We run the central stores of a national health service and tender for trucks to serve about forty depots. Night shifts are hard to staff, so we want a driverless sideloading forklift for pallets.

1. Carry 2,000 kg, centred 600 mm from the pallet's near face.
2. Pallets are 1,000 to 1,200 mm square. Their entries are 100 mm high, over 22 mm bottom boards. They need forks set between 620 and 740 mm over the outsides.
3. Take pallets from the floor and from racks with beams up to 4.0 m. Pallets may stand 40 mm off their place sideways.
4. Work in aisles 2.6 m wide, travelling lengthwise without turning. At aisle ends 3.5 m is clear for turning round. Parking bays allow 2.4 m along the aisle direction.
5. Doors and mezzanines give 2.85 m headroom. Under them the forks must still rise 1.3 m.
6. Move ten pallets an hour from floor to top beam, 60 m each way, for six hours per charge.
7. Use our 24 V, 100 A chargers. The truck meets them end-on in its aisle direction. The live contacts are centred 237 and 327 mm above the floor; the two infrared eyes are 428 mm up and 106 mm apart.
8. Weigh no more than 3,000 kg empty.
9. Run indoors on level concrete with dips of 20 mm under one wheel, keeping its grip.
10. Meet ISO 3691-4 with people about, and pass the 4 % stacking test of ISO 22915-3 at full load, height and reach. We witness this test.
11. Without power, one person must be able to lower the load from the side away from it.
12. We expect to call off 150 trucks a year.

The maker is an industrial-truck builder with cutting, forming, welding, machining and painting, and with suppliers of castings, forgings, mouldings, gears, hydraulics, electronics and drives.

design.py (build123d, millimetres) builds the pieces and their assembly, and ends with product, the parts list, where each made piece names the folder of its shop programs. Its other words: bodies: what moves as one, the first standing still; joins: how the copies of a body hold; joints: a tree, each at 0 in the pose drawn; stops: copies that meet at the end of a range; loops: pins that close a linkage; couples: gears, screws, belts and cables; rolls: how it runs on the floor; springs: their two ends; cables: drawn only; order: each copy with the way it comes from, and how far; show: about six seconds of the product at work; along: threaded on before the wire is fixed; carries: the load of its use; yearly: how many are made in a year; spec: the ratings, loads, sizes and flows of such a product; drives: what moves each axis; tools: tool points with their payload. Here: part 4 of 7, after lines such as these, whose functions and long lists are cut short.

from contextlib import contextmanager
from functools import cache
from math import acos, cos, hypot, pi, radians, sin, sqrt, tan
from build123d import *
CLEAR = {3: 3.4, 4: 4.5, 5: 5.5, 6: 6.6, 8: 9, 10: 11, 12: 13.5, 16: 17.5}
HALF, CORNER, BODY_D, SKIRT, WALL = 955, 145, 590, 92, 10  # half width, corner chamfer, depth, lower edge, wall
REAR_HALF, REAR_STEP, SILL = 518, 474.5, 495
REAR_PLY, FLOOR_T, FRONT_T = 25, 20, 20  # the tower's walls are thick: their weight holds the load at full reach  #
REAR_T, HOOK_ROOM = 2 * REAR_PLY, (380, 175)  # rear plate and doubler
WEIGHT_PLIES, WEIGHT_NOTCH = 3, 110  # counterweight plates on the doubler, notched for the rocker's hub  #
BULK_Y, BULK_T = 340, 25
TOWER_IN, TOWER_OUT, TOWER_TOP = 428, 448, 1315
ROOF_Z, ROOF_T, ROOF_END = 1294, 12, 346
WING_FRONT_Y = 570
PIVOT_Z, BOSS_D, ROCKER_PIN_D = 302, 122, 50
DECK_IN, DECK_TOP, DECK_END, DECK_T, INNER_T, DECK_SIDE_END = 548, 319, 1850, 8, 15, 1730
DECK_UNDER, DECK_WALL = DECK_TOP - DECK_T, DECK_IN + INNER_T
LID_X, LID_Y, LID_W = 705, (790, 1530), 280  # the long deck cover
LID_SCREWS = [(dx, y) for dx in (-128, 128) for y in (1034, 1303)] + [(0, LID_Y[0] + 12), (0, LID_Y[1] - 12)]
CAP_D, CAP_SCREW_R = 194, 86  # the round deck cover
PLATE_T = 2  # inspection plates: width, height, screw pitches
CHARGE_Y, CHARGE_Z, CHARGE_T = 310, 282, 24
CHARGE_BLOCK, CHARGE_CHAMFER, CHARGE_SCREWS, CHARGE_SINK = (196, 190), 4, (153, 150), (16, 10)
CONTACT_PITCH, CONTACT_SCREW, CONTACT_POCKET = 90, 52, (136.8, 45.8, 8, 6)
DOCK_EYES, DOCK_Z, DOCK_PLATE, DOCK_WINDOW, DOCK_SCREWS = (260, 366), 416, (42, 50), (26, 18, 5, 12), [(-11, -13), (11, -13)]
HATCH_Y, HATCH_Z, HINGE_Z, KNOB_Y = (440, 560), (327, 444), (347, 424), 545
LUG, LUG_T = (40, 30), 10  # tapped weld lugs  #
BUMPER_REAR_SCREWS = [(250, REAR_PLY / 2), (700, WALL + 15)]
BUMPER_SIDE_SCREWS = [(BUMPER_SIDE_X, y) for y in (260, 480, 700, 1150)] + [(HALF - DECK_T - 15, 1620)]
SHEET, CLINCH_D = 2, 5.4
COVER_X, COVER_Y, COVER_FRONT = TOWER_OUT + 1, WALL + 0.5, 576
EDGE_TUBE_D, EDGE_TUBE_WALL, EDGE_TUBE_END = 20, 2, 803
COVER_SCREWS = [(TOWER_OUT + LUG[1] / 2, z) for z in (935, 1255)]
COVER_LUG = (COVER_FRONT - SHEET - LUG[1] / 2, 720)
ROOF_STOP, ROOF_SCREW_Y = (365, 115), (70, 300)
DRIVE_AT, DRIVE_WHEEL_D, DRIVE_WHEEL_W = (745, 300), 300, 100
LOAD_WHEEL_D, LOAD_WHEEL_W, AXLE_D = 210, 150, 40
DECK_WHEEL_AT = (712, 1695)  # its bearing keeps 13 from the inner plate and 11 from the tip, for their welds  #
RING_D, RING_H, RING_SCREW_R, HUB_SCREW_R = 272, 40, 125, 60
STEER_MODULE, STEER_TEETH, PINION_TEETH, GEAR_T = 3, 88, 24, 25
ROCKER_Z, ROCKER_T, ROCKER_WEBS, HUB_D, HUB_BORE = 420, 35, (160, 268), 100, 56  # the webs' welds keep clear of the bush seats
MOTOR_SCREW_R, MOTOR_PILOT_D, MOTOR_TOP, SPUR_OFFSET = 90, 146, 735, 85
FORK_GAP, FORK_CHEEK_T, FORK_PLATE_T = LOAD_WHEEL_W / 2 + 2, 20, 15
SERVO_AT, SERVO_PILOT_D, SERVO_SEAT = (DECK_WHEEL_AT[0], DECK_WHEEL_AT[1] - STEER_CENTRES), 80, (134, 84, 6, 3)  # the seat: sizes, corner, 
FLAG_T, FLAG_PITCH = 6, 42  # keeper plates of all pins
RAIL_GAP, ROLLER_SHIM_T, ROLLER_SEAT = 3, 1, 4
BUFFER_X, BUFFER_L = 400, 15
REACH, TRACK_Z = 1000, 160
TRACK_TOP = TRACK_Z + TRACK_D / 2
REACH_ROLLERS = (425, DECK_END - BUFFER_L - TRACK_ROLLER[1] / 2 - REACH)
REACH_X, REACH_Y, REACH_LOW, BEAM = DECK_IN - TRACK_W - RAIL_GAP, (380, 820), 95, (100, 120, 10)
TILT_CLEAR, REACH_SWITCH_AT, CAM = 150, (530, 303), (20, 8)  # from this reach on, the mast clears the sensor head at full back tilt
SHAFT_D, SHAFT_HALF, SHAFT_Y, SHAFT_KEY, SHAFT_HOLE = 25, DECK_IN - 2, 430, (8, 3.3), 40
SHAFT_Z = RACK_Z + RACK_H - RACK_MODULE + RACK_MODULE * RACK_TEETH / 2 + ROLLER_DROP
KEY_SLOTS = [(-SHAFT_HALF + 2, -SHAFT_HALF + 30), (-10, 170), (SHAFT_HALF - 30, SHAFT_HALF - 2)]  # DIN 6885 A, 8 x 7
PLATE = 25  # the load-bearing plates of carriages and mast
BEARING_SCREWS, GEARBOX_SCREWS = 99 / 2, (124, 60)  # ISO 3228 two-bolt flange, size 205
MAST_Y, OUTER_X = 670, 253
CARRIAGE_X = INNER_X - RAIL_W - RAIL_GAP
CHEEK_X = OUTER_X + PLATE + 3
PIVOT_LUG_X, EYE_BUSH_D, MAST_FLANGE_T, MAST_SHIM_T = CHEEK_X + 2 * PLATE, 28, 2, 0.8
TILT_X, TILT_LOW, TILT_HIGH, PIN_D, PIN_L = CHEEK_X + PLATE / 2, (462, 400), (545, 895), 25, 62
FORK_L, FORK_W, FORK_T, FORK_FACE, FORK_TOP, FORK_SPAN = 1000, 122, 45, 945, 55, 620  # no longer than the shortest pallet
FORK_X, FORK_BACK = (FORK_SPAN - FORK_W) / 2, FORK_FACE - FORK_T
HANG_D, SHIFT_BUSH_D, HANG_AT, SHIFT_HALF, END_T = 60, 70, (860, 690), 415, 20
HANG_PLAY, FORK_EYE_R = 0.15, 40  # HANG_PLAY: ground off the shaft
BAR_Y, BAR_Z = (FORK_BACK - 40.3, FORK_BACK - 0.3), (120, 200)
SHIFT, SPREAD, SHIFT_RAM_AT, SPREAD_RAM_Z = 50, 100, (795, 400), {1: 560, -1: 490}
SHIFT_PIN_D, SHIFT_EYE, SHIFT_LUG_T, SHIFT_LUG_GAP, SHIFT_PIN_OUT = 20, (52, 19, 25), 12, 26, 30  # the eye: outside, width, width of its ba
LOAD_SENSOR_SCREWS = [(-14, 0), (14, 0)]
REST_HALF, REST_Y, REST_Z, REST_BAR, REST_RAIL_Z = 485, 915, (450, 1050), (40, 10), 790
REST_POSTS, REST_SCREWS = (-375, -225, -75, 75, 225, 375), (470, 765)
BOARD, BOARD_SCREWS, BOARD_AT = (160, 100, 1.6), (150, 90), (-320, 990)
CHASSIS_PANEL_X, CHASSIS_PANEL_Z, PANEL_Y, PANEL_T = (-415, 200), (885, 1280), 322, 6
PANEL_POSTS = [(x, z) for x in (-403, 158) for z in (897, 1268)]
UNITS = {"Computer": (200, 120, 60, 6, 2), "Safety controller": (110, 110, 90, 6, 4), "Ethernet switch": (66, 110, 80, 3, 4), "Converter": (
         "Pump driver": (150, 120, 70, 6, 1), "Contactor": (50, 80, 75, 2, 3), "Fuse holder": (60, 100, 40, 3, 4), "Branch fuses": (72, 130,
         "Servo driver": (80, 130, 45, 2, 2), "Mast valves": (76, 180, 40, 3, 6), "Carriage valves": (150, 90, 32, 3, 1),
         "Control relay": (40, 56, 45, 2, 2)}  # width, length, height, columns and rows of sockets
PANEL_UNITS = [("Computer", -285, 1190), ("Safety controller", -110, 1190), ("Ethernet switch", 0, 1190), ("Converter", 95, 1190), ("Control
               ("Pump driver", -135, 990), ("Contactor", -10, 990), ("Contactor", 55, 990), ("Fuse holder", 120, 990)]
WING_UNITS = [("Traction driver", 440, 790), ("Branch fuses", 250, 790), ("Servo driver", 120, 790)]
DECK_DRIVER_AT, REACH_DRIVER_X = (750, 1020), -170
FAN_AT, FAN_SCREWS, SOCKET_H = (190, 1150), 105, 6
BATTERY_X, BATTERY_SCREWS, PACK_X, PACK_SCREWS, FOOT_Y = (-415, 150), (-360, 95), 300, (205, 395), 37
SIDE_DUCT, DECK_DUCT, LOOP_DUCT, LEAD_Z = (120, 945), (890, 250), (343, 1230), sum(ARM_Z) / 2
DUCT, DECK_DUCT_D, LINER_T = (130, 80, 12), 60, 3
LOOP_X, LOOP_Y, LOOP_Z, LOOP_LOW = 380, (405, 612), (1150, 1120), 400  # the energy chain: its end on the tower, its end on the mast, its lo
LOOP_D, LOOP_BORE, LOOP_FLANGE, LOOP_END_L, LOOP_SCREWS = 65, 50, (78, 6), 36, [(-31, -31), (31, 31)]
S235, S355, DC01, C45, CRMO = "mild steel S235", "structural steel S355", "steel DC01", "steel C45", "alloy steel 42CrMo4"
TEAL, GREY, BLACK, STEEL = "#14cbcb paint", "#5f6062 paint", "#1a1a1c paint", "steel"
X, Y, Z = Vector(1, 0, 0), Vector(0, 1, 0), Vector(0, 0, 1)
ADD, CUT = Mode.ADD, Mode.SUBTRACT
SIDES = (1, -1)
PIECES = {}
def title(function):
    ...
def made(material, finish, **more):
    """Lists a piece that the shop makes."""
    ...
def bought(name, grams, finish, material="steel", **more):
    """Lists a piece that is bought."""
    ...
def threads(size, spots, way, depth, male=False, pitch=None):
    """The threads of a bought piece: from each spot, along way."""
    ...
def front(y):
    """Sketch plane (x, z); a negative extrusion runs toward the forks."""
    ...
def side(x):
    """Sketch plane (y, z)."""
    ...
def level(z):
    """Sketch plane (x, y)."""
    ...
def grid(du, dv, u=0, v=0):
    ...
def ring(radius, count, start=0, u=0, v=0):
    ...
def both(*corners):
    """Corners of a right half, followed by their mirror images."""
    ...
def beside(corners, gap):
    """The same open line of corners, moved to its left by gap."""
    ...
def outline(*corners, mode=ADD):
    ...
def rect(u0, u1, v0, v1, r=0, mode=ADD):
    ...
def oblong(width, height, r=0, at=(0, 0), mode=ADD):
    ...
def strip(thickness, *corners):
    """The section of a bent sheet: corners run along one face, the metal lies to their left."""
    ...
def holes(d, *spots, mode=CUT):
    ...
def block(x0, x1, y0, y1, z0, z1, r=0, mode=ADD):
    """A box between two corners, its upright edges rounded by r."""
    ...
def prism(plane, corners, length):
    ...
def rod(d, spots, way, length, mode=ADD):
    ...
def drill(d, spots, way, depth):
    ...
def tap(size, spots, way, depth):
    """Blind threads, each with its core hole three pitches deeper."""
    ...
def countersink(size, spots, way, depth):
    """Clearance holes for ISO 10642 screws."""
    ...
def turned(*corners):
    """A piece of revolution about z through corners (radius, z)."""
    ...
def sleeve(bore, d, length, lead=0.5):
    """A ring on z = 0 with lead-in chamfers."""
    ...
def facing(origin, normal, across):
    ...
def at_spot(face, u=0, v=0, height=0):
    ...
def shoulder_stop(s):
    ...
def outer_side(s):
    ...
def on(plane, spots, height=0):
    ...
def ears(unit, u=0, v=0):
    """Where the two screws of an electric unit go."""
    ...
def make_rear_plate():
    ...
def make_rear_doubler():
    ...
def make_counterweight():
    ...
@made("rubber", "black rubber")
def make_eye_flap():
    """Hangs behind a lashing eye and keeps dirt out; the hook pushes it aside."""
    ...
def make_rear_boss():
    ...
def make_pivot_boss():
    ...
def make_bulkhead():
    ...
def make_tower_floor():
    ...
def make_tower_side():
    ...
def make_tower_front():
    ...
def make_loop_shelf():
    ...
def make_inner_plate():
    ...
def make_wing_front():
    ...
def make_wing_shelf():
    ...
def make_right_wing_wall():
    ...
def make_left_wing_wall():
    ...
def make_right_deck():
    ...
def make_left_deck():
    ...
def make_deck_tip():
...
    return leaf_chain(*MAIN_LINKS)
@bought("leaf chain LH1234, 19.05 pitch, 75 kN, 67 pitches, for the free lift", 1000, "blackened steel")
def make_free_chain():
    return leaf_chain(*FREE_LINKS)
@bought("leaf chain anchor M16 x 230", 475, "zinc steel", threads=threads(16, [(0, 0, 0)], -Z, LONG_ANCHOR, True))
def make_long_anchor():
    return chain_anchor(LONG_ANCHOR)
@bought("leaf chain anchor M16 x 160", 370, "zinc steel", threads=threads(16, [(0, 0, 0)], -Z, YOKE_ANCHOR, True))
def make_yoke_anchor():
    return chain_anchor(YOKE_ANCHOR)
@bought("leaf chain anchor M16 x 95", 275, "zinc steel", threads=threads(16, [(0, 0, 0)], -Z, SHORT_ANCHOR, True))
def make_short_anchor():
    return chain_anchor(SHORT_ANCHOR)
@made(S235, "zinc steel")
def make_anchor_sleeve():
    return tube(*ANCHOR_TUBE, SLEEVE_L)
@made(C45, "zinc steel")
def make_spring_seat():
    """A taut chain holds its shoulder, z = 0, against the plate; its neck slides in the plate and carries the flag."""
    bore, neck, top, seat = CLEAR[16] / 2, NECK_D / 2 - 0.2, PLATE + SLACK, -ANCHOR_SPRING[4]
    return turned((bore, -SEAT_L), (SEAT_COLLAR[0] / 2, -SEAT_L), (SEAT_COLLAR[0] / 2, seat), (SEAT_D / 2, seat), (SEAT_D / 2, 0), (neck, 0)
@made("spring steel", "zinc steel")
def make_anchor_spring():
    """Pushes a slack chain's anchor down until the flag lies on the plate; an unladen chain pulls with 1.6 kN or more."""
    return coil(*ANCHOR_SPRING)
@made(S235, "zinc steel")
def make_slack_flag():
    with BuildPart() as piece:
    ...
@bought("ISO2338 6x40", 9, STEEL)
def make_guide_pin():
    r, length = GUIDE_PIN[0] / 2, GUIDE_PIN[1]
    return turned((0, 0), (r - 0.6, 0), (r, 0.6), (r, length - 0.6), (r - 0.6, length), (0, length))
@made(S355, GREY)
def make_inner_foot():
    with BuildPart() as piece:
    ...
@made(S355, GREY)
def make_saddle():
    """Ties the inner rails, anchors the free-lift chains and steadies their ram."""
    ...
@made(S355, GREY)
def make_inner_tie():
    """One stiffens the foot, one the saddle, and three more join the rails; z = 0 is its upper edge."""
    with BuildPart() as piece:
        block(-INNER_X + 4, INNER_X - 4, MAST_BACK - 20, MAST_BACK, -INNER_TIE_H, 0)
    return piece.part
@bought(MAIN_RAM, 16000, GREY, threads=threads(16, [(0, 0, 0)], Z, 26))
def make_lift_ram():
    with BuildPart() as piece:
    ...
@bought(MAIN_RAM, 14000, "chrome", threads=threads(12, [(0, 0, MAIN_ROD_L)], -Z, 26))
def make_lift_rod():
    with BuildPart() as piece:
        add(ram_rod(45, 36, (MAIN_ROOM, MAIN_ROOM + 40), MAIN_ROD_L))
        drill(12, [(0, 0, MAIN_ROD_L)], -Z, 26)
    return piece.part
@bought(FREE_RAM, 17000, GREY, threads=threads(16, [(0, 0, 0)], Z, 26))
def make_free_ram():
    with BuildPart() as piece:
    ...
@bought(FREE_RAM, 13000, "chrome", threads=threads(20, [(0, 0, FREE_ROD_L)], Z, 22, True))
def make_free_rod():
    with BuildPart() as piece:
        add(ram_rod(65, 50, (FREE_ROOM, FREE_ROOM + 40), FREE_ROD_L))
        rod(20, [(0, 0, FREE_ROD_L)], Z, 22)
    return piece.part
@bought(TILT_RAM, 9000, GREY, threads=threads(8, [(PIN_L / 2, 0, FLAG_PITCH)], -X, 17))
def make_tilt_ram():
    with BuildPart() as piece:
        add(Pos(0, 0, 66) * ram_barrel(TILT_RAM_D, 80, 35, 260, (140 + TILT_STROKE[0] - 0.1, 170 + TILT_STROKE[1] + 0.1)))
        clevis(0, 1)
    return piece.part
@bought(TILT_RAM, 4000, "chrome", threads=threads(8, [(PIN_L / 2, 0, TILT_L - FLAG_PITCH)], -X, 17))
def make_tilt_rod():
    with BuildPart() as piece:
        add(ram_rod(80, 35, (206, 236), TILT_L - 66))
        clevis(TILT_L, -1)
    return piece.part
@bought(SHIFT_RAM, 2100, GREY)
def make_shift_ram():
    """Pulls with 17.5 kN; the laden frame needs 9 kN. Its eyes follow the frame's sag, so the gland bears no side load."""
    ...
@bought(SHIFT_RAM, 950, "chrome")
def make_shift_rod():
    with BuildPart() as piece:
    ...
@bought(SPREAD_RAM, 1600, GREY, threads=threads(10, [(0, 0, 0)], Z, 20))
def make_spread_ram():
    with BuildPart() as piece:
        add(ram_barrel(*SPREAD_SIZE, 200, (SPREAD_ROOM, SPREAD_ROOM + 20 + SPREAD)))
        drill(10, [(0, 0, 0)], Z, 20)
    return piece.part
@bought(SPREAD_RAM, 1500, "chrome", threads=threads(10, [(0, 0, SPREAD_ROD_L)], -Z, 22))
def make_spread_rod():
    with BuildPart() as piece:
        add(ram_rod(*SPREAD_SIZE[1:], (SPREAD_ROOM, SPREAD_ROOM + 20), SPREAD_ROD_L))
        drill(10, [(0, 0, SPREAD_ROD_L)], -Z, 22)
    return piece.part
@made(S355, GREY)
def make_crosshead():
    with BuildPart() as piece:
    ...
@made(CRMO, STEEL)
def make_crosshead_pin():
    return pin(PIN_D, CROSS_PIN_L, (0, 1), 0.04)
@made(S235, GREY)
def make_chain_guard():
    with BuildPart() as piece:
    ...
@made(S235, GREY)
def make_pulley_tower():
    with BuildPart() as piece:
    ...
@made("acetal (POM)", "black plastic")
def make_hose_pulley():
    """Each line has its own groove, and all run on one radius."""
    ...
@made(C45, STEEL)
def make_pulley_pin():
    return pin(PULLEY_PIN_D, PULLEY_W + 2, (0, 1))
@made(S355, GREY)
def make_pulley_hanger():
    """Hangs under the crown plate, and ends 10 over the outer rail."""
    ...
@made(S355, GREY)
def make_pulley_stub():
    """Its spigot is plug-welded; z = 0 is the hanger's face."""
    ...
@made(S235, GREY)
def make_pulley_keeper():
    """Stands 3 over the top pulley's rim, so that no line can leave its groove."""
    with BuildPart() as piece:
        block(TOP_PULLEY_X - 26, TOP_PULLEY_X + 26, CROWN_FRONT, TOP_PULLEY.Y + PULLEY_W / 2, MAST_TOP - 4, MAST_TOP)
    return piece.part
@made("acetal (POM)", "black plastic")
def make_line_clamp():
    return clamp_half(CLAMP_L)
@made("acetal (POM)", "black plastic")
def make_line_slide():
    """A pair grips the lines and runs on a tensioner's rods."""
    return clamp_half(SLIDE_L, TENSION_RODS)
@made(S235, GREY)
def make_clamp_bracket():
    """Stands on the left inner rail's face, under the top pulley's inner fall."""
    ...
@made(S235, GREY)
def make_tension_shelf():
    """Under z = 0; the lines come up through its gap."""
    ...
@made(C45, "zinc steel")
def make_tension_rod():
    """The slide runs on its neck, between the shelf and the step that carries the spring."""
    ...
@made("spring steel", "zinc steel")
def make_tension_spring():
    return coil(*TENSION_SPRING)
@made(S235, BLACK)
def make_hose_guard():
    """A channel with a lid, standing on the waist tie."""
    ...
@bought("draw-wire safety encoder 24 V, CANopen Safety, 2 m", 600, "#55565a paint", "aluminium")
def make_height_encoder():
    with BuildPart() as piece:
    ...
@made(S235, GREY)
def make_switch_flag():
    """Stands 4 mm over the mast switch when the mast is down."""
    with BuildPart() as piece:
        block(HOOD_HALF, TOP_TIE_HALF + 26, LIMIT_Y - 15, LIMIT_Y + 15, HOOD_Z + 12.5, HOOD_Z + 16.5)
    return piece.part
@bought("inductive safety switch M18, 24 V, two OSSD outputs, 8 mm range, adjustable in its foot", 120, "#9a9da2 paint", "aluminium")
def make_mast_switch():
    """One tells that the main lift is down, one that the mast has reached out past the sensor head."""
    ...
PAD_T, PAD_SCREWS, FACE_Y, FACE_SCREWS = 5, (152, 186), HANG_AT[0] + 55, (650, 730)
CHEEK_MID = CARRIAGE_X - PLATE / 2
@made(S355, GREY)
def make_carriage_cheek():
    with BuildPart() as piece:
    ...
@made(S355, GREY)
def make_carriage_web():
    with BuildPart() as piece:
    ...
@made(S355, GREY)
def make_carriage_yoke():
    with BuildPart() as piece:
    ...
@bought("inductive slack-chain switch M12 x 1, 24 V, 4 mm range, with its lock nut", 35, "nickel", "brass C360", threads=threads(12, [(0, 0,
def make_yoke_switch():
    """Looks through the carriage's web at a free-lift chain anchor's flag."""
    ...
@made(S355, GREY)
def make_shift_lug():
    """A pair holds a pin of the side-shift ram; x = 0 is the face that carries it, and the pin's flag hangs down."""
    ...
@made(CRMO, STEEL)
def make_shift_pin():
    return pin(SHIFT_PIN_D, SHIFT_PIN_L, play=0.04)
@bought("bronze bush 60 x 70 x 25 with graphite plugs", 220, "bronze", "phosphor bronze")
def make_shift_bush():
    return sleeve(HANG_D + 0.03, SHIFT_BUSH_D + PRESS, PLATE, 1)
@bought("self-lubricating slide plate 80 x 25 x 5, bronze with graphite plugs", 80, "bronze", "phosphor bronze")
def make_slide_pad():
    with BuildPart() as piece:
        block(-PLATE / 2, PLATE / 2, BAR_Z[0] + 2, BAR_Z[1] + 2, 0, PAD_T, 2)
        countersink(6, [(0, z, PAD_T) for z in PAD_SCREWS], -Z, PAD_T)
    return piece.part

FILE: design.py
@made(CRMO, "chrome")
def make_fork_shaft():
    with BuildPart() as piece:
        rod(HANG_D - HANG_PLAY, [(-SHIFT_HALF, 0, 0)], X, 2 * SHIFT_HALF)
        for s in SIDES:
            tap(16, [(s * SHIFT_HALF, 0, 0)], -X * s, 30)
    return piece.part


BAR_SCREWS = [(sum(BAR_Y) / 2, z) for z in (BAR_Z[0] + 20, BAR_Z[1] - 20)]
LOAD_SENSOR = facing((0, BAR_Y[1], sum(BAR_Z) / 2), Y, -X)


@made(S355, "zinc steel")
def make_fork_bar():
    with BuildPart() as piece:
        block(-SHIFT_HALF, SHIFT_HALF, *BAR_Y, *BAR_Z)
        for s in SIDES:
            tap(12, on(side(s * SHIFT_HALF), BAR_SCREWS), -X * s, 24)
        tap(4, on(LOAD_SENSOR, LOAD_SENSOR_SCREWS), -Y, 10)
    return piece.part


@bought("photoelectric pallet-in-place sensor 24 V, PNP", 45, "black plastic", "ABS")
def make_load_sensor():
    """Stands between the fork heels, 25 behind their faces."""
    with BuildPart() as piece:
        block(-20, 20, -8, 8, 0, 4, 3)
        block(-9, 9, -16, 16, 0, 20, 3)
        drill(CLEAR[4], on(level(0), LOAD_SENSOR_SCREWS), Z, 4)
    return piece.part


def end_plate(shifted):
    """The right one has an ear with a window for the side-shift ram's rod."""
    with BuildPart() as piece:
        front_edge, (y, z) = REST_Y + REST_BAR[0] / 2, SHIFT_RAM_AT
        ear = [(815, z + 80, 20), (y - 43, z + 50, 15), (y - 43, z - 72, 15), (852, z - 110, 30)] if shifted else [(815, z + 50, 30), (852, z - 100, 30)]
        with BuildSketch(side(SHIFT_HALF)):
            outline((852, BAR_Z[0] - 5, 8), (912, BAR_Z[0] - 5, 8), (912, 390, 20), (front_edge, 415, 8), (front_edge, REST_RAIL_Z - 6), (815, REST_RAIL_Z - 6, 40), *ear)
            holes(CLEAR[16], HANG_AT)
            holes(CLEAR[10], *[(HANG_AT[0], z) for z in SPREAD_RAM_Z.values()])
            if shifted:
                oblong(SHIFT_LUG_GAP, SHIFT_EYE[0] + 6, 6, SHIFT_RAM_AT, CUT)
        extrude(amount=END_T)
        countersink(10, [(SHIFT_HALF, REST_Y, z) for z in REST_SCREWS], X, END_T)
        countersink(12, on(side(SHIFT_HALF + END_T), BAR_SCREWS), -X, END_T)
    return piece.part


@made(S355, GREY)
def make_right_end_plate():
    return end_plate(shifted=True)


@made(S355, GREY)
def make_left_end_plate():
    return mirror(end_plate(shifted=False), Plane.YZ)


TIP_Y, WIRE_Z = FORK_FACE + FORK_L, FORK_TOP - 9
TIP_SCREWS, TIP_SENSOR_Z = [(0, TIP_Y - 64), (0, TIP_Y - 26)], (FORK_TOP - 18, FORK_TOP - 5)  # the sensor lies 2 above the tapered sole


def fork(ram_z):
    """A forged fork about x = 0, with its eye, lower hook, ram lug and the bore for its tip sensor's lead."""
    with BuildPart() as piece:
        sole, half, (y, z), r = FORK_TOP - FORK_T, FORK_W / 2, HANG_AT, FORK_EYE_R
        with BuildSketch(side(-half)):
            outline((FORK_BACK, 760, 6), (FORK_BACK, sole, 40), (TIP_Y - 620, sole), (TIP_Y, FORK_TOP - 20), (TIP_Y, FORK_TOP, 4), (FORK_FACE, FORK_TOP, 22), (FORK_FACE, 760, 12))
            outline((y - r, z - r, r - 1), (FORK_BACK + 1, z - r), (FORK_BACK + 1, z + r), (y - r, z + r, r - 1))
            outline((BAR_Y[0] - 13, BAR_Z[0] - 16, 5), (FORK_BACK + 1, BAR_Z[0] - 16), (FORK_BACK + 1, BAR_Z[0] - 2), (BAR_Y[0] - 2, BAR_Z[0] - 2), (BAR_Y[0] - 2, BAR_Z[0] + 15), (BAR_Y[0] - 13, BAR_Z[0] + 15))
            holes(HANG_D + 0.05, HANG_AT)
        extrude(amount=FORK_W)
        block(-15, 15, HANG_AT[0] - 20, FORK_BACK + 1, ram_z - 20, ram_z + 20)
        drill(CLEAR[10], [(-15, HANG_AT[0], ram_z)], X, 30)
        for s in SIDES:
            add(prism(level(0), [(s * half, TIP_Y - 70), (s * half, TIP_Y), (s * (half - 28), TIP_Y)], FORK_TOP), mode=CUT)
        block(-14, 14, TIP_Y - 90, TIP_Y, 0, TIP_SENSOR_Z[1], mode=CUT)
        drill(7, [(0, FORK_BACK - 1, WIRE_Z)], Y, FORK_L)
        drill(4, on(level(TIP_SENSOR_Z[1]), TIP_SCREWS), Z, 5)
    return piece.part


FORK_THREAD = threads(4, on(level(TIP_SENSOR_Z[1]), TIP_SCREWS), Z, 5)


@bought("forged shaft-mounted fork 1000 x 122 x 45, 1250 kg, right", 70000, GREY, threads=FORK_THREAD)
def make_right_fork():
    return fork(SPREAD_RAM_Z[1])


@bought("forged shaft-mounted fork 1000 x 122 x 45, 1250 kg, left", 70000, GREY, threads=FORK_THREAD)
def make_left_fork():
    return fork(SPREAD_RAM_Z[-1])


@bought("photoelectric fork-tip sensor 24 V, PNP", 40, "black plastic", "ABS")
def make_tip_sensor():
    with BuildPart() as piece:
        block(-13.5, 13.5, TIP_Y - 80, TIP_Y - 6, *TIP_SENSOR_Z, 3)
        drill(CLEAR[4], on(level(TIP_SENSOR_Z[1]), TIP_SCREWS), -Z, 13)
        drill(8, on(level(TIP_SENSOR_Z[0]), TIP_SCREWS), Z, 5)
    return piece.part


PALLET_CAMERA_Z, PALLET_CAMERA_DEEP, PALLET_SCREWS, CAMERA_GUARD = 640, 22, [(-62, 0), (62, 0)], (164, 96, 12)
PALLET_CAMERA = facing((0, FACE_Y, PALLET_CAMERA_Z), -Y, X)


@made(S235, GREY)
def make_camera_plate():
    """The camera stands behind it, 30 back from the fork faces, and looks through its window."""
    with BuildPart() as piece:
        with BuildSketch(front(FACE_Y)):
            rect(-CARRIAGE_X, CARRIAGE_X, 420, 755, 10)
            holes(CLEAR[8], *[(s * CHEEK_MID, z) for s in SIDES for z in FACE_SCREWS])
            holes(5, *[(u, PALLET_CAMERA_Z) for u, _ in PALLET_SCREWS])
            oblong(96, 44, 8, (0, PALLET_CAMERA_Z), CUT)
        extrude(amount=-6)
    return piece.part


@made(S235, GREY)
def make_camera_guard():
    """A frame round the window; a load meets the backrest first, then this."""
    with BuildPart() as piece:
        width, height, thickness = CAMERA_GUARD
        with BuildSketch(front(FACE_Y + 6)):
            oblong(width, height, 16, (0, PALLET_CAMERA_Z))
            oblong(width - 2 * thickness, height - 2 * thickness, 4, (0, PALLET_CAMERA_Z), CUT)
        extrude(amount=-thickness)
    return piece.part


@bought("3D pallet camera 6 W, fed over its Ethernet lead", 400, "#2a2b2e paint", "aluminium")
def make_pallet_camera():
    """Its lenses look along -z."""
    with BuildPart() as piece:
        block(-70, 70, -12, 12, 0, 4, 4)
        block(-52, 52, -28, 28, 0, PALLET_CAMERA_DEEP, 8)
        drill(18, [(-28, 0, 0), (28, 0, 0)], Z, 2)
        drill(CLEAR[5], on(level(0), PALLET_SCREWS), Z, 4)
    return piece.part


LEG_X = SHIFT_HALF + END_T
REST_MID = REST_HALF - REST_BAR[1] / 2
HOOP = [(REST_MID, REST_Z[0]), (REST_MID, REST_Z[1] - REST_BAR[1] / 2, 55)]


@made(S235, GREY)
def make_rest_hoop():
    with BuildPart() as piece:
        with BuildSketch(front(REST_Y - REST_BAR[0] / 2)):
            strip(REST_BAR[1], *beside(both(*HOOP), -REST_BAR[1] / 2))
        extrude(amount=-REST_BAR[0])
    return piece.part


def flat_bar(length, thickness):
    """Along z; its width lies along y."""
    with BuildPart() as piece:
        block(-thickness / 2, thickness / 2, -REST_BAR[0] / 2, REST_BAR[0] / 2, 0, length)
    return piece.part


REST_RAIL_L, REST_LEG_Z, REST_LEG_T = 2 * (REST_HALF - REST_BAR[1]), 420, REST_HALF - REST_BAR[1] - LEG_X
REST_LEG_L, REST_POST_L = REST_RAIL_Z - REST_BAR[1] / 2 - REST_LEG_Z, REST_Z[1] - 1.5 * REST_BAR[1] - REST_RAIL_Z


@made(S235, GREY)
def make_rest_rail():
    return flat_bar(REST_RAIL_L, REST_BAR[1])


@made(S235, GREY)
def make_rest_post():
    return flat_bar(REST_POST_L, 6)


@made(S235, GREY)
def make_rest_leg():
    with BuildPart() as piece:
        add(flat_bar(REST_LEG_L, REST_LEG_T))
        drill(10, [(-REST_LEG_T / 2, 0, z - REST_LEG_Z) for z in REST_SCREWS], X, REST_LEG_T)
    return piece.part


# ================================================================ Electrics and hydraulics

def sockets(name):
    width, length, _, columns, rows = UNITS[name]
    return [((k + 0.5) * width / columns - width / 2, 16 - length / 2 + 24 * row) for row in range(rows) for k in range(columns)]


def unit(name, fins=0):
    """An electric unit on z = 0, with an ear at each end, cooling fins and sockets on top."""
    with BuildPart() as piece:
        width, length, height, _, rows = UNITS[name]
        block(-width / 2, width / 2, -length / 2, length / 2, 0, height, 4)
        block(-12, 12, -length / 2 - 16, length / 2 + 16, 0, 4, 4)
        drill(CLEAR[5], on(level(0), ears(name)), Z, 4)
        for k in range(fins):
            x = (k + 0.5) * width / fins - width / 2
            block(x - 3, x + 3, 12 + 24 * rows - length / 2, length / 2, height - 10, height, mode=CUT)
        rod(17, on(level(height), sockets(name)), Z, SOCKET_H)
    return piece.part


@bought("fanless industrial computer 24 V 60 W with CAN, Ethernet and Wi-Fi for an outside antenna", 2200, "#34363a paint", "aluminium")
def make_computer():
    return unit("Computer", 12)


@bought("safety controller 24 V 10 W, 32 inputs, two encoder inputs, CANopen Safety, 8 safe outputs, 4 of them relays of 8 A", 600, "#f2d21c plastic", "PC")
def make_safety_controller():
    return unit("Safety controller")


@bought("Ethernet switch 24 V 6 W, 12 ports, with 90 W of power over Ethernet", 500, "#34363a paint")
def make_ethernet_switch():
    return unit("Ethernet switch")


@bought("isolated DC converter 24 V to 24 V, 480 W", 900, "aluminium", "aluminium")
def make_converter():
    return unit("Converter", 5)


@bought("AC pump motor controller 24 V 250 A, CANopen", 2000, "#1e2a44 plastic", "aluminium")
def make_pump_driver():
    return unit("Pump driver", 8)


@bought("contactor 24 V coil, 600 A", 700, "black plastic", "PA6-GF30")
def make_contactor():
    return unit("Contactor")


@bought("control relay 24 V coil 2 W, 40 A, with suppressor", 110, "black plastic", "PA6-GF30")
def make_control_relay():
    return unit("Control relay")


@bought("fuse block 48 V: 500 A main, 25 A control and 2 A key fuses on the battery's bar; two 250 A wing, 200 A pump and 125 A charging fuses on the switched bar", 650, "#c0281e plastic", "PA6-GF30")
def make_fuse_holder():
    return unit("Fuse holder")


@bought("distribution block 48 V with a 125 A and three 50 A fuses, a minus bar and signal terminals", 480, "#c0281e plastic", "PA6-GF30")
def make_branch_fuses():
    return unit("Branch fuses")


@bought("AC traction controller 24 V 200 A with safe torque off, CANopen", 2400, "#1e2a44 plastic", "aluminium")
def make_traction_driver():
    return unit("Traction driver", 8)


@bought("servo driver 24 V 50 A, 120 A peak, with safe torque off and safe position, CANopen Safety", 650, "#34363a paint", "aluminium")
def make_servo_driver():
    return unit("Servo driver", 5)


@bought("valve block with three 24 V 20 W proportional valves and a CANopen Safety module with sensor inputs", 4200, "aluminium", "aluminium")
def make_carriage_valves():
    return unit("Carriage valves")


@bought("manifold with a 24 V 20 W tilt valve, a seated lock valve for each way of tilt, two pressure sensors, a two-channel inclinometer and a CANopen Safety module", 2600, BLACK, "aluminium")
def make_mast_valves():
    return unit("Mast valves")


@made(S235, "zinc steel")
def make_equipment_panel():
    with BuildPart() as piece:
        with BuildSketch(front(PANEL_Y)):
            rect(*CHASSIS_PANEL_X, *CHASSIS_PANEL_Z, 6)
            holes(CLEAR[6], *PANEL_POSTS)
            holes(5, *[spot for entry in PANEL_UNITS for spot in ears(*entry)])
            holes(3, *grid(*BOARD_SCREWS, *BOARD_AT))
        extrude(amount=-PANEL_T)
    return piece.part


@bought("spacer sleeve 6.4 x 14 x 12", 11, "zinc steel")
def make_panel_spacer():
    return sleeve(6.4, 14, BULK_Y - PANEL_Y - PANEL_T)


@bought("spacer sleeve 3.2 x 6 x 8", 1, "brass", "brass C360")
def make_board_spacer():
    return sleeve(3.2, 6, 8, 0.2)


@made("FR4", "green")
def make_output_board():
    """Switches brakes, valves, lamp and fans for the computer; the safety controller feeds its outputs."""
    with BuildPart() as piece:
        with BuildSketch():
            oblong(*BOARD[:2])
            holes(3.2, *grid(*BOARD_SCREWS))
        extrude(amount=BOARD[2])
    return piece.part

@bought("oblong rubber grommet 130 x 80 for a 20 mm wall", 26, "black rubber", "rubber EPDM")
def make_duct_liner():
    """Its lips are left off."""
    with BuildPart() as piece:
        with BuildSketch():
            oblong(*DUCT)
            oblong(DUCT[0] - 2 * LINER_T, DUCT[1] - 2 * LINER_T, DUCT[2] - LINER_T, mode=CUT)
        extrude(amount=FRONT_T)
    return piece.part


@bought("round rubber grommet 60 for a 20 mm wall", 13, "black rubber", "rubber EPDM")
def make_deck_liner():
    return sleeve(DECK_DUCT_D - 2 * LINER_T, DECK_DUCT_D, BODY_D - WING_FRONT_Y)


@bought("end bracket with strain relief for a 65 mm energy chain that bends every way", 160, "black plastic", "PA6-GF30")
def make_loop_bracket():
    """Hangs under z = 0."""
    with BuildPart() as piece:
        side_l, thickness = LOOP_FLANGE
        block(-side_l / 2, side_l / 2, -side_l / 2, side_l / 2, -thickness, 0, 6)
        rod(LOOP_D + 5, [(0, 0, 0)], -Z, LOOP_END_L)
        drill(LOOP_BORE - 2, [(0, 0, 0)], -Z, LOOP_END_L)
        drill(CLEAR[6], on(level(0), LOOP_SCREWS), -Z, thickness)
    return piece.part


@bought("axial fan 120 x 25, 24 V 5 W, with two finger guards", 160, "black plastic", "PBT-GF30")
def make_fan():
    with BuildPart() as piece:
        block(-60, 60, -60, 60, 0, 25, 6)
        drill(114, [(0, 0, 0)], Z, 25)
        rod(44, [(0, 0, 0)], Z, 25)
        for k in range(7):
            add(Rot(0, 0, 360 * k / 7) * Pos(39.5, 0, 12.5) * Rot(40, 0, 0) * Solid.make_box(38, 24, 1.5, Plane((-19.5, -12, -0.75))))
        for z in (0, 23.5):
            block(-58, 58, -1, 1, z, z + 1.5)
            add([Pos(0, 0, z) * turned((r, 0), (r + 2, 0), (r + 2, 1.5), (r, 1.5)) for r in (29, 38, 47)])
        drill(CLEAR[4], on(level(0), grid(FAN_SCREWS, FAN_SCREWS)), Z, 25)
    return piece.part


BATTERY_TOP = 860
PLUS_POLES, MINUS_POLES = [Vector(x, 180, BATTERY_TOP + 14) for x in (86, 112)], [Vector(-260 + 26 * k, 110, BATTERY_TOP + 14) for k in range(5)]
BATTERY_CAN = Vector(-340, 150, BATTERY_TOP + 14)


@bought("lithium iron phosphate battery 24 V 300 Ah with management board on CAN, current shunt, thermistors and isolator", 110000, "#2c2d30 paint")
def make_battery():
    with BuildPart() as piece:
        block(*BATTERY_X, 62, 315, SILL, BATTERY_TOP, 8)
        block(*BATTERY_X, FOOT_Y - 15, 70, SILL, SILL + 8)
        drill(CLEAR[10], [(x, FOOT_Y, SILL) for x in BATTERY_SCREWS], Z, 8)
        for x in (BATTERY_X[0] + 14, BATTERY_X[1] - 22):  # lifting eyes
            add(prism(side(x), [(90, BATTERY_TOP), (150, BATTERY_TOP), (150, BATTERY_TOP + 45, 28), (90, BATTERY_TOP + 45, 28)], 8))
            drill(26, [(x, 120, BATTERY_TOP + 20)], X, 8)
        rod(20, [*PLUS_POLES, *MINUS_POLES, BATTERY_CAN], -Z, 14)
        middle = sum(BATTERY_X) / 2
        handle = [(middle - 80, 62), (middle - 80, 24, 14), (middle + 80, 24, 14), (middle + 80, 62)]
        add(prism(level(590), handle + beside(handle, 8)[::-1], 20))  # pull handle
        rod(44, [(40, 62, 790)], -Y, 24)  # isolator
    return piece.part


PACK_Y, TANK_TOP, BLOCK_TOP, PUMP_TOP = 205, 760, 850, 1085
TANK_SCREWS, PUMP_SCREWS = grid(164, 110, PACK_X, PACK_Y - 10), grid(116, 116, PACK_X, PACK_Y)
VALVE_X = [PACK_X + u for u in (-45, 0, 45)]
VALVE_Y, VALVE_Z, COIL_L, LOWERING_KNOB = PACK_Y - 90, 808, 62, (22, 14)  # the knob's diameter and length  #


@bought("oil tank, 12 litres, with return filter and breather", 17000, "#d8d8d2 paint", threads=threads(8, on(level(TANK_TOP), TANK_SCREWS), -Z, 14))
def make_oil_tank():
    with BuildPart() as piece:
        block(PACK_X - 115, PACK_X + 115, 85, 325, SILL, TANK_TOP, 25)
        block(PACK_X - 115, PACK_X + 115, FOOT_Y - 15, 115, SILL, SILL + 8)
        drill(CLEAR[10], [(x, FOOT_Y, SILL) for x in PACK_SCREWS], Z, 8)
        rod(36, [(PACK_X + 92, 300, TANK_TOP)], Z, 24)
        drill(8, on(level(TANK_TOP), TANK_SCREWS), -Z, 14)
    return piece.part


@bought("gear pump 3.5 cm3 in a block with 200 bar relief, check, lifting and proportional lowering valves, 24 V 20 W coils, spring-return knob for lowering by hand", 9000, "aluminium", "aluminium",
        threads=threads(8, on(level(BLOCK_TOP), PUMP_SCREWS), -Z, 16))
def make_pump_block():
    with BuildPart() as piece:
        block(PACK_X - 70, PACK_X + 70, VALVE_Y, PACK_Y + 70, TANK_TOP, BLOCK_TOP, 4)
        block(PACK_X - 94, PACK_X + 94, PACK_Y - 80, PACK_Y + 60, TANK_TOP, TANK_TOP + 10, 8)
        rod(36, [(x, VALVE_Y, VALVE_Z) for x in VALVE_X], -Y, COIL_L)  # solenoids
        rod(LOWERING_KNOB[0], [(VALVE_X[2], VALVE_Y - COIL_L, VALVE_Z)], -Y, LOWERING_KNOB[1])  # opens the lowering valve by hand, behind the door
        drill(CLEAR[8], on(level(TANK_TOP), TANK_SCREWS), Z, 10)
        drill(8, on(level(BLOCK_TOP), PUMP_SCREWS), -Z, 16)
    return piece.part


@bought("AC pump motor 24 V 3 kW", 22000, "#2c2d30 paint")
def make_pump_motor():
    with BuildPart() as piece:
        add(Pos(PACK_X, PACK_Y) * turned((0, BLOCK_TOP), (72, BLOCK_TOP), (72, PUMP_TOP, 14), (0, PUMP_TOP)))
        block(PACK_X - 70, PACK_X + 70, PACK_Y - 70, PACK_Y + 70, BLOCK_TOP, BLOCK_TOP + 12, 12)
        drill(CLEAR[8], on(level(BLOCK_TOP), PUMP_SCREWS), Z, 12)
    return piece.part


# ================================================================ Putting it together
# Each call places one copy, says where it comes from and how it is joined; its body is that of the enclosing "with body(...)".
# Screws go in with medium thread locker; a chain anchor is set by one nut, locked by a second, and kept from turning by a thin nut over its plate or its flag.

HERE = Location()
PLACES, BODIES, JOINS, JOINTS, COUPLES, DRIVES, STOPS, LOOPS, SPRINGS = {}, {"frame": []}, [], [], [], [], [], [], []
STEPS, CURRENT = [[]], ["frame"]
NAME = {1: "right", -1: "left"}


@contextmanager
def body(name):
    CURRENT.append(name)
    yield name
    CURRENT.pop()


def step(copies, way, travel=0, **more):
    """way: a direction, or a list of moves from the place outward."""
    move = {} if way is None or not STEPS[-1] else {"path": [list(m) for m in way]} if isinstance(way, list) else {"from": list(way), "travel": travel}
    STEPS[-1].append({"put": copies, **move, **more})


def start_group():
    STEPS.append([])


def end_group(name, way, travel, **more):
    steps = STEPS.pop()
    STEPS[-1].append({"group": name, "steps": steps})
    step(["@" + name], way, travel, **more)


@contextmanager
def group(name, way, travel, **more):
    """What is built aside first."""
    start_group()
    yield
    end_group(name, way, travel, **more)


def copy(piece, at=HERE, of=None, **joins):
    name = piece if isinstance(piece, str) else title(piece.__wrapped__)
    PLACES.setdefault(name, []).append(at.location if isinstance(at, Plane) else at)
    name = f"{name}-{len(PLACES[name])}"
    BODIES.setdefault(of or CURRENT[-1], []).append(name)
    JOINS.extend([name, other, kind] for kind, others in joins.items() for other in ([others] if isinstance(others, str) else others))
    return name


def put(piece, at=HERE, way=Z, travel=300, of=None, **joins):
    name = copy(piece, at, of, **joins)
    step([name], way, travel)
    return name


def put_unit(way, travel, *parts):
    """The parts of one bought unit, each as (piece, place) or (piece, place, body)."""
    names = [copy(*part) for part in parts]
    step(names, way, travel)
    return names

def screws(kind, d, length, spots, way, of=None, then=None):
    """Screws whose heads bear at spots and look along way; then: a further move out of a hollow."""
    name = f"{kind} screw M{d}x{length}"
    PIECES[name] = {"bought": f"{SCREW_STANDARD[kind]} M{d}x{length}", "finish": "blackened steel"}
    step([copy(name, Plane(Vector(p), z_dir=way), of) for p in spots], [way * (length + 4), then] if then else way, length + 10)


def fit(piece, face, spots, height, kind, d, length, travel=100):
    """A piece on a face, and the screws that hold it."""
    name = put(piece, face, face.z_dir, travel)
    screws(kind, d, length, on(face, spots, height), face.z_dir)
    return name


def across(s, x0, x1):
    """For the left copy of a plate that lies between x0 and x1."""
    return HERE if s > 0 else Pos(-x0 - x1, 0, 0)


def flipped(s, z0, z1):
    return HERE if s > 0 else Pos(0, 0, z0 + z1) * Rot(0, 180, 0)


def swung(s, y0, y1):
    return HERE if s > 0 else Pos(0, y0 + y1, 0) * Rot(0, 0, 180)


def joint(name, kind, parent, at, axis, limits=None, **more):
    JOINTS.append({"name": name, "type": kind, "on": parent, "moves": name, "at": list(at), "axis": list(axis), **({"range": list(limits)} if limits else {}), **more})
    return name


def drive(name, by, rated, peak, speed, brake=False, **more):
    """A ram has no brake: seated valves hold it. Where two rams share a joint, by names one and the rating is that of both."""
    DRIVES.append({"joint": name, "by": by, "rated": rated, "peak": peak, "speed": speed, "brake": brake, **more})


def flagged_pin(piece, face, travel, length=20):
    """A pin whose tapped end lies flush in face, with its flag along the face's x."""
    name = put(piece, facing(face.origin, -face.z_dir, face.x_dir), *([travel] if isinstance(travel, list) else [face.z_dir, travel]))
    fit(make_pin_flag, face, [(0, 0), (FLAG_PITCH, 0)], FLAG_T, "Cap", 8, length, 20)
    return name


def stubs(carrier, s, x, spots, piece=make_roller_stub):
    faces = [facing((s * x, y, z), X * s, Y) for y, z in spots]
    return [(put(piece, face, X * s, 50, weld=carrier), face) for face in faces]


def rollers(seats, piece=make_roller, shim=make_roller_shim):
    for _, face in seats:
        put(shim, at_spot(face, height=ROLLER_SEAT - ROLLER_SHIM_T), face.z_dir, 50)
    return [put(piece, face, face.z_dir, 50, press=seat) for seat, face in seats]


def mast_rail(s, x, z):
    return Pos(s * x, MAST_Y, z) * Rot(0, 0, 90 * s)


def lug(face, weld, way=None):
    return put(make_weld_lug, face, way or face.z_dir, 40, weld=weld)


def grommets(middle, plate):
    """One from each side of a 6 mm plate."""
    for way in SIDES:
        put(make_grommet, facing(middle.origin, middle.z_dir * way, middle.x_dir), middle.z_dir * way, 60, press=plate)


def sheet_nuts(face, spots, thickness):
    """M5 nuts behind a sheet that is too thin to tap."""
    step([copy(make_sheet_nut, at_spot(face, u, v, -thickness - 4.7)) for u, v in spots], -face.z_dir, 12)


def electric(name, face, travel=100):
    FACES.setdefault(name, []).append(face)
    return fit({title(f.__wrapped__): f for f in UNIT_PIECES}[name], face, ears(name), 4, "Cap", 5, 10 if name in ON_PANEL else 12, travel)


UNIT_PIECES = (make_computer, make_safety_controller, make_ethernet_switch, make_converter, make_pump_driver, make_contactor, make_fuse_holder, make_branch_fuses, make_traction_driver, make_servo_driver, make_mast_valves, make_carriage_valves,
               make_control_relay)
ON_PANEL, FACES = {entry[0] for entry in PANEL_UNITS}, {}


def loop_bracket(end):
    """0: on the tower, 1: on the mast."""
    seat = Plane((LOOP_X, LOOP_Y[end], LOOP_Z[end]))
    put(make_loop_bracket, seat, -Z, 60)
    screws("Cap", 6, 16, on(seat, LOOP_SCREWS, -LOOP_FLANGE[1]), -Z)


def panel_device(parts, face, thickness):
    names = put_unit(face.z_dir, 70, *[(part, face) for part in parts])
    put(make_panel_nut, at_spot(face, height=-thickness - 6), -face.z_dir, 60)
    return names


# ---- 1. The chassis is welded, has the seats of its deck steering machined, and takes the wings' drivers

bulkhead = put(make_bulkhead)
put(make_pivot_boss, facing((0, BULK_Y + BULK_T, PIVOT_Z), -Y, -Z), Y, 60, weld=bulkhead)
tower_floor = put(make_tower_floor, way=-Y, weld=bulkhead)
rear_doubler = put(make_rear_doubler, way=-Y, weld=tower_floor)
rear_plate = put(make_rear_plate, way=-Y, weld=rear_doubler)
put(make_rear_boss, facing((0, REAR_T, PIVOT_Z), -Y, -Z), -Y, 60, weld=[rear_plate, rear_doubler])
ply = rear_doubler
for k in range(WEIGHT_PLIES):
    ply = put(make_counterweight, Pos(0, k * REAR_PLY, 0), -Z, 400, weld=[ply, tower_floor])
tower_front = put(make_tower_front, weld=bulkhead)
put(make_loop_shelf, way=Y, weld=tower_front)
DUCTS, TRACKS = [(make_duct_liner, at_spot(front(BULK_Y + FRONT_T), *LOOP_DUCT), tower_front)], {}
for s in SIDES:
    inner_plate = put(make_inner_plate, across(s, DECK_IN, DECK_WALL), Y, weld=bulkhead)
    shelf = put(make_wing_shelf, across(s, TOWER_IN, DECK_IN), weld=[bulkhead, inner_plate])
    tower_side = put(make_tower_side, across(s, TOWER_IN, TOWER_OUT), weld=[tower_floor, rear_plate, rear_doubler, bulkhead, tower_front, shelf])
    wing_front = put(make_wing_front, swung(s, WING_FRONT_Y, BODY_D), X * s, weld=inner_plate)
    wall = put(make_right_wing_wall if s > 0 else make_left_wing_wall, way=X * s, weld=[wing_front, rear_plate, tower_side])
    TRACKS[s] = facing((s * DECK_IN, BULK_Y + BULK_T, TRACK_Z), Y, -Z * s)
    track = put(make_track, TRACKS[s], -X * s, weld=[inner_plate, bulkhead])
    if s > 0:
        put(make_reach_cam, Pos(REACH_X + SWITCH_OUT, REACH_SWITCH_AT[0] + TILT_CLEAR, TRACK_TOP), weld=track)
    doubler = put(make_deck_doubler if s > 0 else make_left_deck_doubler, way=X * s, weld=inner_plate)
    motor_shelf = put(make_motor_shelf if s > 0 else make_left_motor_shelf, way=X * s, weld=inner_plate)
    deck_floor = put(make_deck_floor, flipped(s, SKIRT, SKIRT + 10), X * s, weld=[inner_plate, wing_front])
    deck = put(make_right_deck if s > 0 else make_left_deck, weld=[inner_plate, wing_front, doubler, motor_shelf, deck_floor])
    put(make_deck_tip, flipped(s, SKIRT, DECK_UNDER), Y, weld=[inner_plate, deck, doubler])
    x, y = BUMPER_REAR_SCREWS[1]
    lug(facing((s * x, y, SKIRT), Z, X), wall, -Z)
    for (x, y), plate in zip(BUMPER_SIDE_SCREWS[:2] + BUMPER_SIDE_SCREWS[4:], (wall, wall, deck)):
        lug(facing((s * x, y, SKIRT), Z, Y), plate, -Z)
    for y in ROOF_SCREW_Y:
        lug(facing((s * (TOWER_IN - 15), y, ROOF_Z - LUG_T), Z, Y), tower_side)
    for x, z in COVER_SCREWS:
        lug(facing((s * x, COVER_Y + SHEET, z), Y, Z), tower_side, X * s)
    DUCTS += [(make_duct_liner, facing((s * TOWER_IN, *SIDE_DUCT), X * s, Y), tower_side), (make_deck_liner, at_spot(front(BODY_D), s * DECK_DUCT[0], DECK_DUCT[1]), wing_front)]
for piece, face, wall in DUCTS:  # after painting
    put(piece, face, face.z_dir, 30, press=wall)
loop_bracket(0)
for s in SIDES:
    for name, y, z in WING_UNITS:
        electric(name, facing((s * TOWER_OUT, y, z), X * s, Y * s))


# ---- 2. Wheels

def steering(name, parent, x, y, top, ring_turn, ring_screws):
    """The slewing ring under a plate whose underside is at top."""
    joint(name, "hinge", parent, (x, y, top), Z, (-110, 110))
    put_unit(-Z, 300, (make_slewing_outer, Pos(x, y, top) * Rot(0, 0, ring_turn)), (make_slewing_inner, Pos(x, y, top), name))
    kind, length, height = ring_screws
    screws(kind, 10, length, on(level(top + height), ring(RING_SCREW_R, 8, ring_turn, x, y)), Z)
    return put(make_steering_gear, Pos(x, y, top - RING_H - GEAR_T), -Z, 300, of=name)


def steering_pinion(name, parent, seat, gear, by):
    """seat: the pinion's seat, turned so that a gap faces the gear."""
    with body(joint(name + " pinion", "hinge", parent, seat.origin, Z)) as turning:
        pinion_copy = put(make_steering_pinion, seat, seat.z_dir, 32)
        fit(make_end_washer, at_spot(seat, height=GEAR_T), [(0, 0)], 3, "Cap", 8, 20, 10)
    COUPLES.append({"follows": turning, "drive": name, "ratio": -STEER_TEETH / PINION_TEETH, "between": [pinion_copy, gear]})
    drive(name, by, 370, 1000, 60)


def half_tooth(face):
    return facing(face.origin, face.z_dir, face.x_dir.rotate(Axis((0, 0, 0), face.z_dir), 180 / PINION_TEETH))


WHEELS = []
joint("rocker", "hinge", "frame", (0, BULK_Y / 2, PIVOT_Z), Y, (-2, 2))  # passive: it keeps both drive wheels on an uneven floor
with group("rocker", -Z, 900), body("rocker"):
    hub = put(make_rocker_hub, facing((0, HUB_Y[0], PIVOT_Z), Y, X))
    webs = [put(make_rocker_web, Pos(0, y, 0), Y * way, 100, weld=hub) for y, way in zip(ROCKER_WEBS, (-1, 1))]
    rocker_plate = put(make_rocker_plate, weld=webs)
    for s in SIDES:
        STOPS.append({"joint": "rocker", "at": -2 * s, "between": [put(make_rocker_stop, across(s, 390, 430), weld=rocker_plate), tower_floor]})
    for y, way in zip(HUB_Y, (1, -1)):
        put(make_rocker_bush, facing((0, y, PIVOT_Z), Y * way, X), -Y * way, 80, press=hub)
    for s in SIDES:
        x, y = s * DRIVE_AT[0], DRIVE_AT[1]
        here, steer, wheel = Pos(x, y, 0), f"{NAME[s]} rear steering", f"{NAME[s]} drive wheel"
        gear = steering(steer, "rocker", x, y, ROCKER_Z, 22.5, ("Cap", 55, ROCKER_T))
        joint(wheel, "hinge", steer, (x, y, AXLE_Z), Y)
        bevel = joint(f"{NAME[s]} bevel shaft", "hinge", steer, (x, y + SPUR_OFFSET, NECK_Z), Z)
        rotor = joint(f"{NAME[s]} rotor", "hinge", steer, (x, y, NECK_Z), Z)
        _, spur, shaft, crown = put_unit(-Z, 300, (make_drive_case, here, steer), (make_drive_input, here, rotor), (make_drive_bevel_shaft, Pos(x, y + SPUR_OFFSET, 0), bevel), (make_drive_hub, here, wheel))
        screws("Cap", 12, 75, on(level(ROCKER_Z - 5), ring(HUB_SCREW_R, 4, 45, x, y)), Z, steer)
        axle = facing((x, y, AXLE_Z), Y, X)
        WHEELS.append([wheel, put_unit(-Y, 150, (make_drive_wheel, axle, wheel), (make_drive_tyre, axle, wheel))[1]])
        screws("Cap", 12, 35, on(axle, WHEEL_STUDS, -10), -Y, wheel)
        motor = put_unit(Z, 200, (make_traction_stator, here), (make_traction_rotor, here, rotor))
        screws("Cap", 8, 30, on(level(MOTOR_Z + 12), ring(MOTOR_SCREW_R, 4, 45, x, y)), Z)
        fit(make_traction_brake, Plane((x, y, 0)), BRAKE_SCREWS, BRAKE_TOP, "Cap", 6, 55)
        fit(make_traction_encoder, Plane((x, y, 0)), ENCODER_SCREWS, BRAKE_TOP + 3, "Cap", 4, 10)
        COUPLES.append({"follows": bevel, "drive": wheel, "ratio": BEVEL_RATIO, "between": [shaft, crown], "unit": True})
        COUPLES.append({"follows": rotor, "drive": bevel, "ratio": -SPUR_RATIO, "between": [spur, shaft], "unit": True})
        drive(wheel, motor, 135, 400, 575, brake=True, **{"with": steer})
        face = rear_servo_face(s)
        servo = put_unit(Z, 150, (make_rear_servo, face), (make_rear_servo_shaft, half_tooth(face), steer + " pinion"))
        screws("Cap", 8, 30, on(face, grid(56, 104), REAR_FLANGE - 10), Z)
        steering_pinion(steer, "rocker", half_tooth(face), gear, servo)
put(make_rocker_shim, facing((0, REAR_T, PIVOT_Z), Y, X), -Z)
flagged_pin(make_rocker_pin, facing((0, BULK_Y + BULK_T, PIVOT_Z), Y, -Z), 400)

for s in SIDES:
    x, y = s * DECK_WHEEL_AT[0], DECK_WHEEL_AT[1]
    steer, wheel, axle = f"{NAME[s]} deck steering", f"{NAME[s]} load wheel", facing((x, y, LOAD_WHEEL_D / 2), Y, Z)
    gear = steering(steer, "frame", x, y, DECK_RING_Z, 0, ("Flat", 40, DECK_TOP - DECK_RING_Z))
    joint(wheel, "hinge", steer, axle.origin, Y)
    with group(f"{NAME[s]} wheel fork", -Z, 300), body(steer):
        fork_plate = put(make_wheel_fork_plate, Pos(x, y, 0))
        for turn in (0, 180):
            put(make_wheel_fork_cheek, Pos(x, y, 0) * Rot(0, 0, turn), -Z, weld=fork_plate)
        with group(wheel, -Z, 250):
            rim, tyre = put_unit(Z, 0, (make_load_wheel, axle, wheel), (make_load_tyre, axle, wheel))
            for way in SIDES:
                seat = facing(axle.origin + Y * (way * (LOAD_WHEEL_W / 2 - WHEEL_BEARING[2])), Y * way, X)
                outer, _ = put_unit(Y * way, 60, (make_wheel_bearing_outer, seat, wheel), (make_wheel_bearing_inner, seat))
                JOINS.append([outer, rim, "press"])
        for way in SIDES:
            put(make_wheel_shim, facing(axle.origin + Y * (way * LOAD_WHEEL_W / 2), Y * way, X), -Z, 150)
        flagged_pin(make_wheel_axle, at_spot(axle, height=FORK_GAP + FORK_CHEEK_T), 200)
    screws("Cap", 12, 75, on(level(DECK_RING_Z - 5), ring(HUB_SCREW_R, 4, 45, x, y)), Z, steer)
    WHEELS.append([wheel, tyre])
    face = Plane((x, SERVO_AT[1], DECK_PINION_Z))
    with group(f"{NAME[s]} deck servo", -Z, 250):
        servo = put_unit(Z, 0, (make_deck_servo, face), (make_deck_servo_shaft, half_tooth(face), steer + " pinion"))
        steering_pinion(steer, "frame", half_tooth(face), gear, servo)
    screws("Cap", 8, 20, on(face, grid(108, 56), DECK_FLANGE - 10), -Z)
    electric("Servo driver", Plane((s * DECK_DRIVER_AT[0], DECK_DRIVER_AT[1], SKIRT + 10)), 300)
    fit(make_long_cover, Plane((s * LID_X, 0, DECK_UNDER)), LID_SCREWS, DECK_T, "Flat", 6, 20)
    fit(make_round_cover, Plane((x, y, DECK_UNDER)), ring(CAP_SCREW_R, 3, 90), DECK_T, "Flat", 6, 16)

# ---- 3. Fans, charging gear, shoulder covers

for s in SIDES:
    fit(make_fan, facing((s * TOWER_OUT, *FAN_AT), X * s, Y * s), grid(s * FAN_SCREWS, FAN_SCREWS)[::3], 25, "Cap", 4, 35, 30)

charge = at_spot(outer_side(1), CHARGE_Y, CHARGE_Z)
put(make_charge_block, charge, X, 100)
step([copy(make_block_washer, at_spot(charge, u, v, CHARGE_T - CHARGE_SINK[1])) for u, v in grid(*CHARGE_SCREWS)], X, 20)
screws("Cap", 8, 25, on(charge, grid(*CHARGE_SCREWS), CHARGE_T - CHARGE_SINK[1] + 1.6), X)
for v in (-CONTACT_PITCH / 2, CONTACT_PITCH / 2):
    fit(make_charge_contact, at_spot(charge, 0, v, CHARGE_T - CONTACT_POCKET[3]), [(-CONTACT_SCREW, 0), (CONTACT_SCREW, 0)], 8, "Flat", 6, 20)  # their live tips stay 6 mm off the wall
for y in DOCK_EYES:
    face = at_spot(outer_side(1), y, DOCK_Z, -WALL)
    put(make_dock_sensor, face, -X, 12)
    fit(make_dock_plate, at_spot(face, height=WALL), DOCK_SCREWS, PLATE_T, "Button", 4, 20)
put(make_hatch, way=X)  # swings open once its knob is undone
put(make_hatch_knob, at_spot(outer_side(1), KNOB_Y, sum(HATCH_Z) / 2, PLATE_T), X, 30)
for z in HINGE_Z:
    face = at_spot(outer_side(1), HATCH_Y[0], z)
    fit(make_hatch_hinge, face, [(-10, 0)], 4, "Button", 4, 10)
    screws("Button", 4, 12, on(face, [(10, 0)], 8), X)
    put(make_hinge_nut, at_spot(face, 10, 0, -3.2), -X, 20)

for s, (skin_piece, back_piece, front_piece) in {1: (make_right_cover_skin, make_right_cover_back, make_right_cover_front), -1: (make_left_cover_skin, make_left_cover_back, make_left_cover_front)}.items():
    with group(f"{NAME[s]} cover", Z, 800):
        cover_back = put(back_piece)
        cover_edge = put(make_cover_edge, Pos(0, COVER_Y + EDGE_TUBE_D / 2, 0) * Rot(0, 0, 0 if s > 0 else 180), Y, 100, weld=cover_back)
        cover_skin = put(skin_piece, way=Y, travel=600, weld=[cover_edge, cover_back])
        cover_front = put(front_piece, way=Y, weld=cover_skin)
        lug(facing((s * TOWER_OUT, *COVER_LUG), X * s, Z), cover_front, -X * s)
        panel_device((make_stop_collar, make_stop_button), shoulder_stop(s), SHEET)
    screws("Cap", 8, 30, [(s * TOWER_IN, *COVER_LUG)], -X * s)
    screws("Button", 8, 12, [(s * x, COVER_Y, z) for x, z in COVER_SCREWS], -Y)

# ---- 4. The reach carriage is built on trestles, and takes the mast there

BUFFERS = [put(make_buffer, facing((s * BUFFER_X, BULK_Y + BULK_T, TRACK_Z), Y, X), Y, 40) for s in SIDES]
joint("reach", "slide", "frame", (0, SHAFT_Y, TRACK_Z), Y, (0, REACH))
joint("reach shaft", "hinge", "reach", (0, SHAFT_Y, SHAFT_Z), X)
start_group()
with body("reach"):
    reach_beam = put(make_reach_beam, Pos(-BEAM_L / 2, SHAFT_Y, REACH_LOW + BEAM[1] / 2))
    seats, eyes = [], []
    for s in SIDES:
        cheek = put(make_reach_cheek, across(s, CHEEK_X, CHEEK_X + PLATE), weld=reach_beam)
        strut = put(make_reach_strut, Pos(CHEEK_X + PLATE if s > 0 else PLATE - REACH_X, REACH_Y[1] - BEAM[0] / 2, REACH_LOW + BEAM[1] / 2), X * s, weld=cheek)
        pivot_lug = put(make_pivot_lug, across(s, PIVOT_LUG_X, PIVOT_LUG_X + PLATE), X * s, weld=strut)
        with group(f"{NAME[s]} reach side", X * s, 100):
            reach_side = put(make_reach_side, across(s, REACH_X - PLATE, REACH_X))
            seats += stubs(reach_side, s, REACH_X, [(y, TRACK_Z) for y in REACH_ROLLERS], make_reach_stub)
        JOINS += [[reach_side, reach_beam, "weld"], [reach_side, strut, "weld"]]
        put(make_reach_deck, across(s, CHEEK_X + PLATE, REACH_X - PLATE), weld=[cheek, pivot_lug, reach_side])
        eyes.append((cheek, s))
    reach_rollers = rollers(seats, make_reach_roller, make_reach_shim)
    for cheek, s in eyes:
        put(make_eye_bush, facing((s * CHEEK_X, *TILT_LOW), X * s, Y), X * s, 50, press=cheek)
    axis = Plane((0, SHAFT_Y, SHAFT_Z))
    reach_motor = put_unit(Z, 200, (make_reach_gearmotor, axis), (make_reach_sleeve, axis, "reach shaft"))
    screws("Cap", 8, 25, on(level(BEAM_TOP + 12), grid(*GEARBOX_SCREWS, 0, SHAFT_Y)), Z)
    electric("Servo driver", facing((REACH_DRIVER_X, SHAFT_Y, BEAM_TOP), Z, Y))
    collars = []
    for s in SIDES:
        face = facing((s * (REACH_X - PLATE), SHAFT_Y, SHAFT_Z), -X * s, Z)
        put_unit(Z, 200, (make_flange_bearing, face), (make_flange_bearing_ring, face, "reach shaft"))
        collars.append(face.from_local_coords(COLLAR_SCREW_AT) + Z * 6)
        screws("Cap", 10, 30, on(face, [(-BEARING_SCREWS, 0), (BEARING_SCREWS, 0)], 13), -X * s)
    with body("reach shaft"):
        reach_shaft = put(make_reach_shaft, axis, X, 1100)
        screws("Set", 6, 6, collars, Z)
        put(make_gearbox_key, at_spot(axis, KEY_SLOTS[1][0] + 40, 0, SHAFT_D / 2 - 4), [X * 98, Z * 60])
        screws("Set", 6, 8, [axis.origin + Vector(KEY_SCREW_AT) + Z * 8], Z)  # its tip bears on the key
        for s, slot in zip(SIDES[::-1], KEY_SLOTS[::2]):
            put(make_pinion_spacer, facing((s * SPACER_X[0], SHAFT_Y, SHAFT_Z), X * s, Z), X * s, 100)
            put(make_pinion_key, at_spot(axis, sum(slot) / 2, 0, SHAFT_D / 2 - 4), Z, 40, press=reach_shaft)
            reach_pinion = put(make_reach_pinion, facing((s * SPACER_X[1], SHAFT_Y, SHAFT_Z), X * s, Z), X * s, 60, press=reach_shaft)


# ---- 5. The mast, from the forks outward

def anchor_nuts(x, y, z):
    for k in (1, 2):
        put(make_nut, Pos(x, y, z - 14.8 * k), -Z, 70)
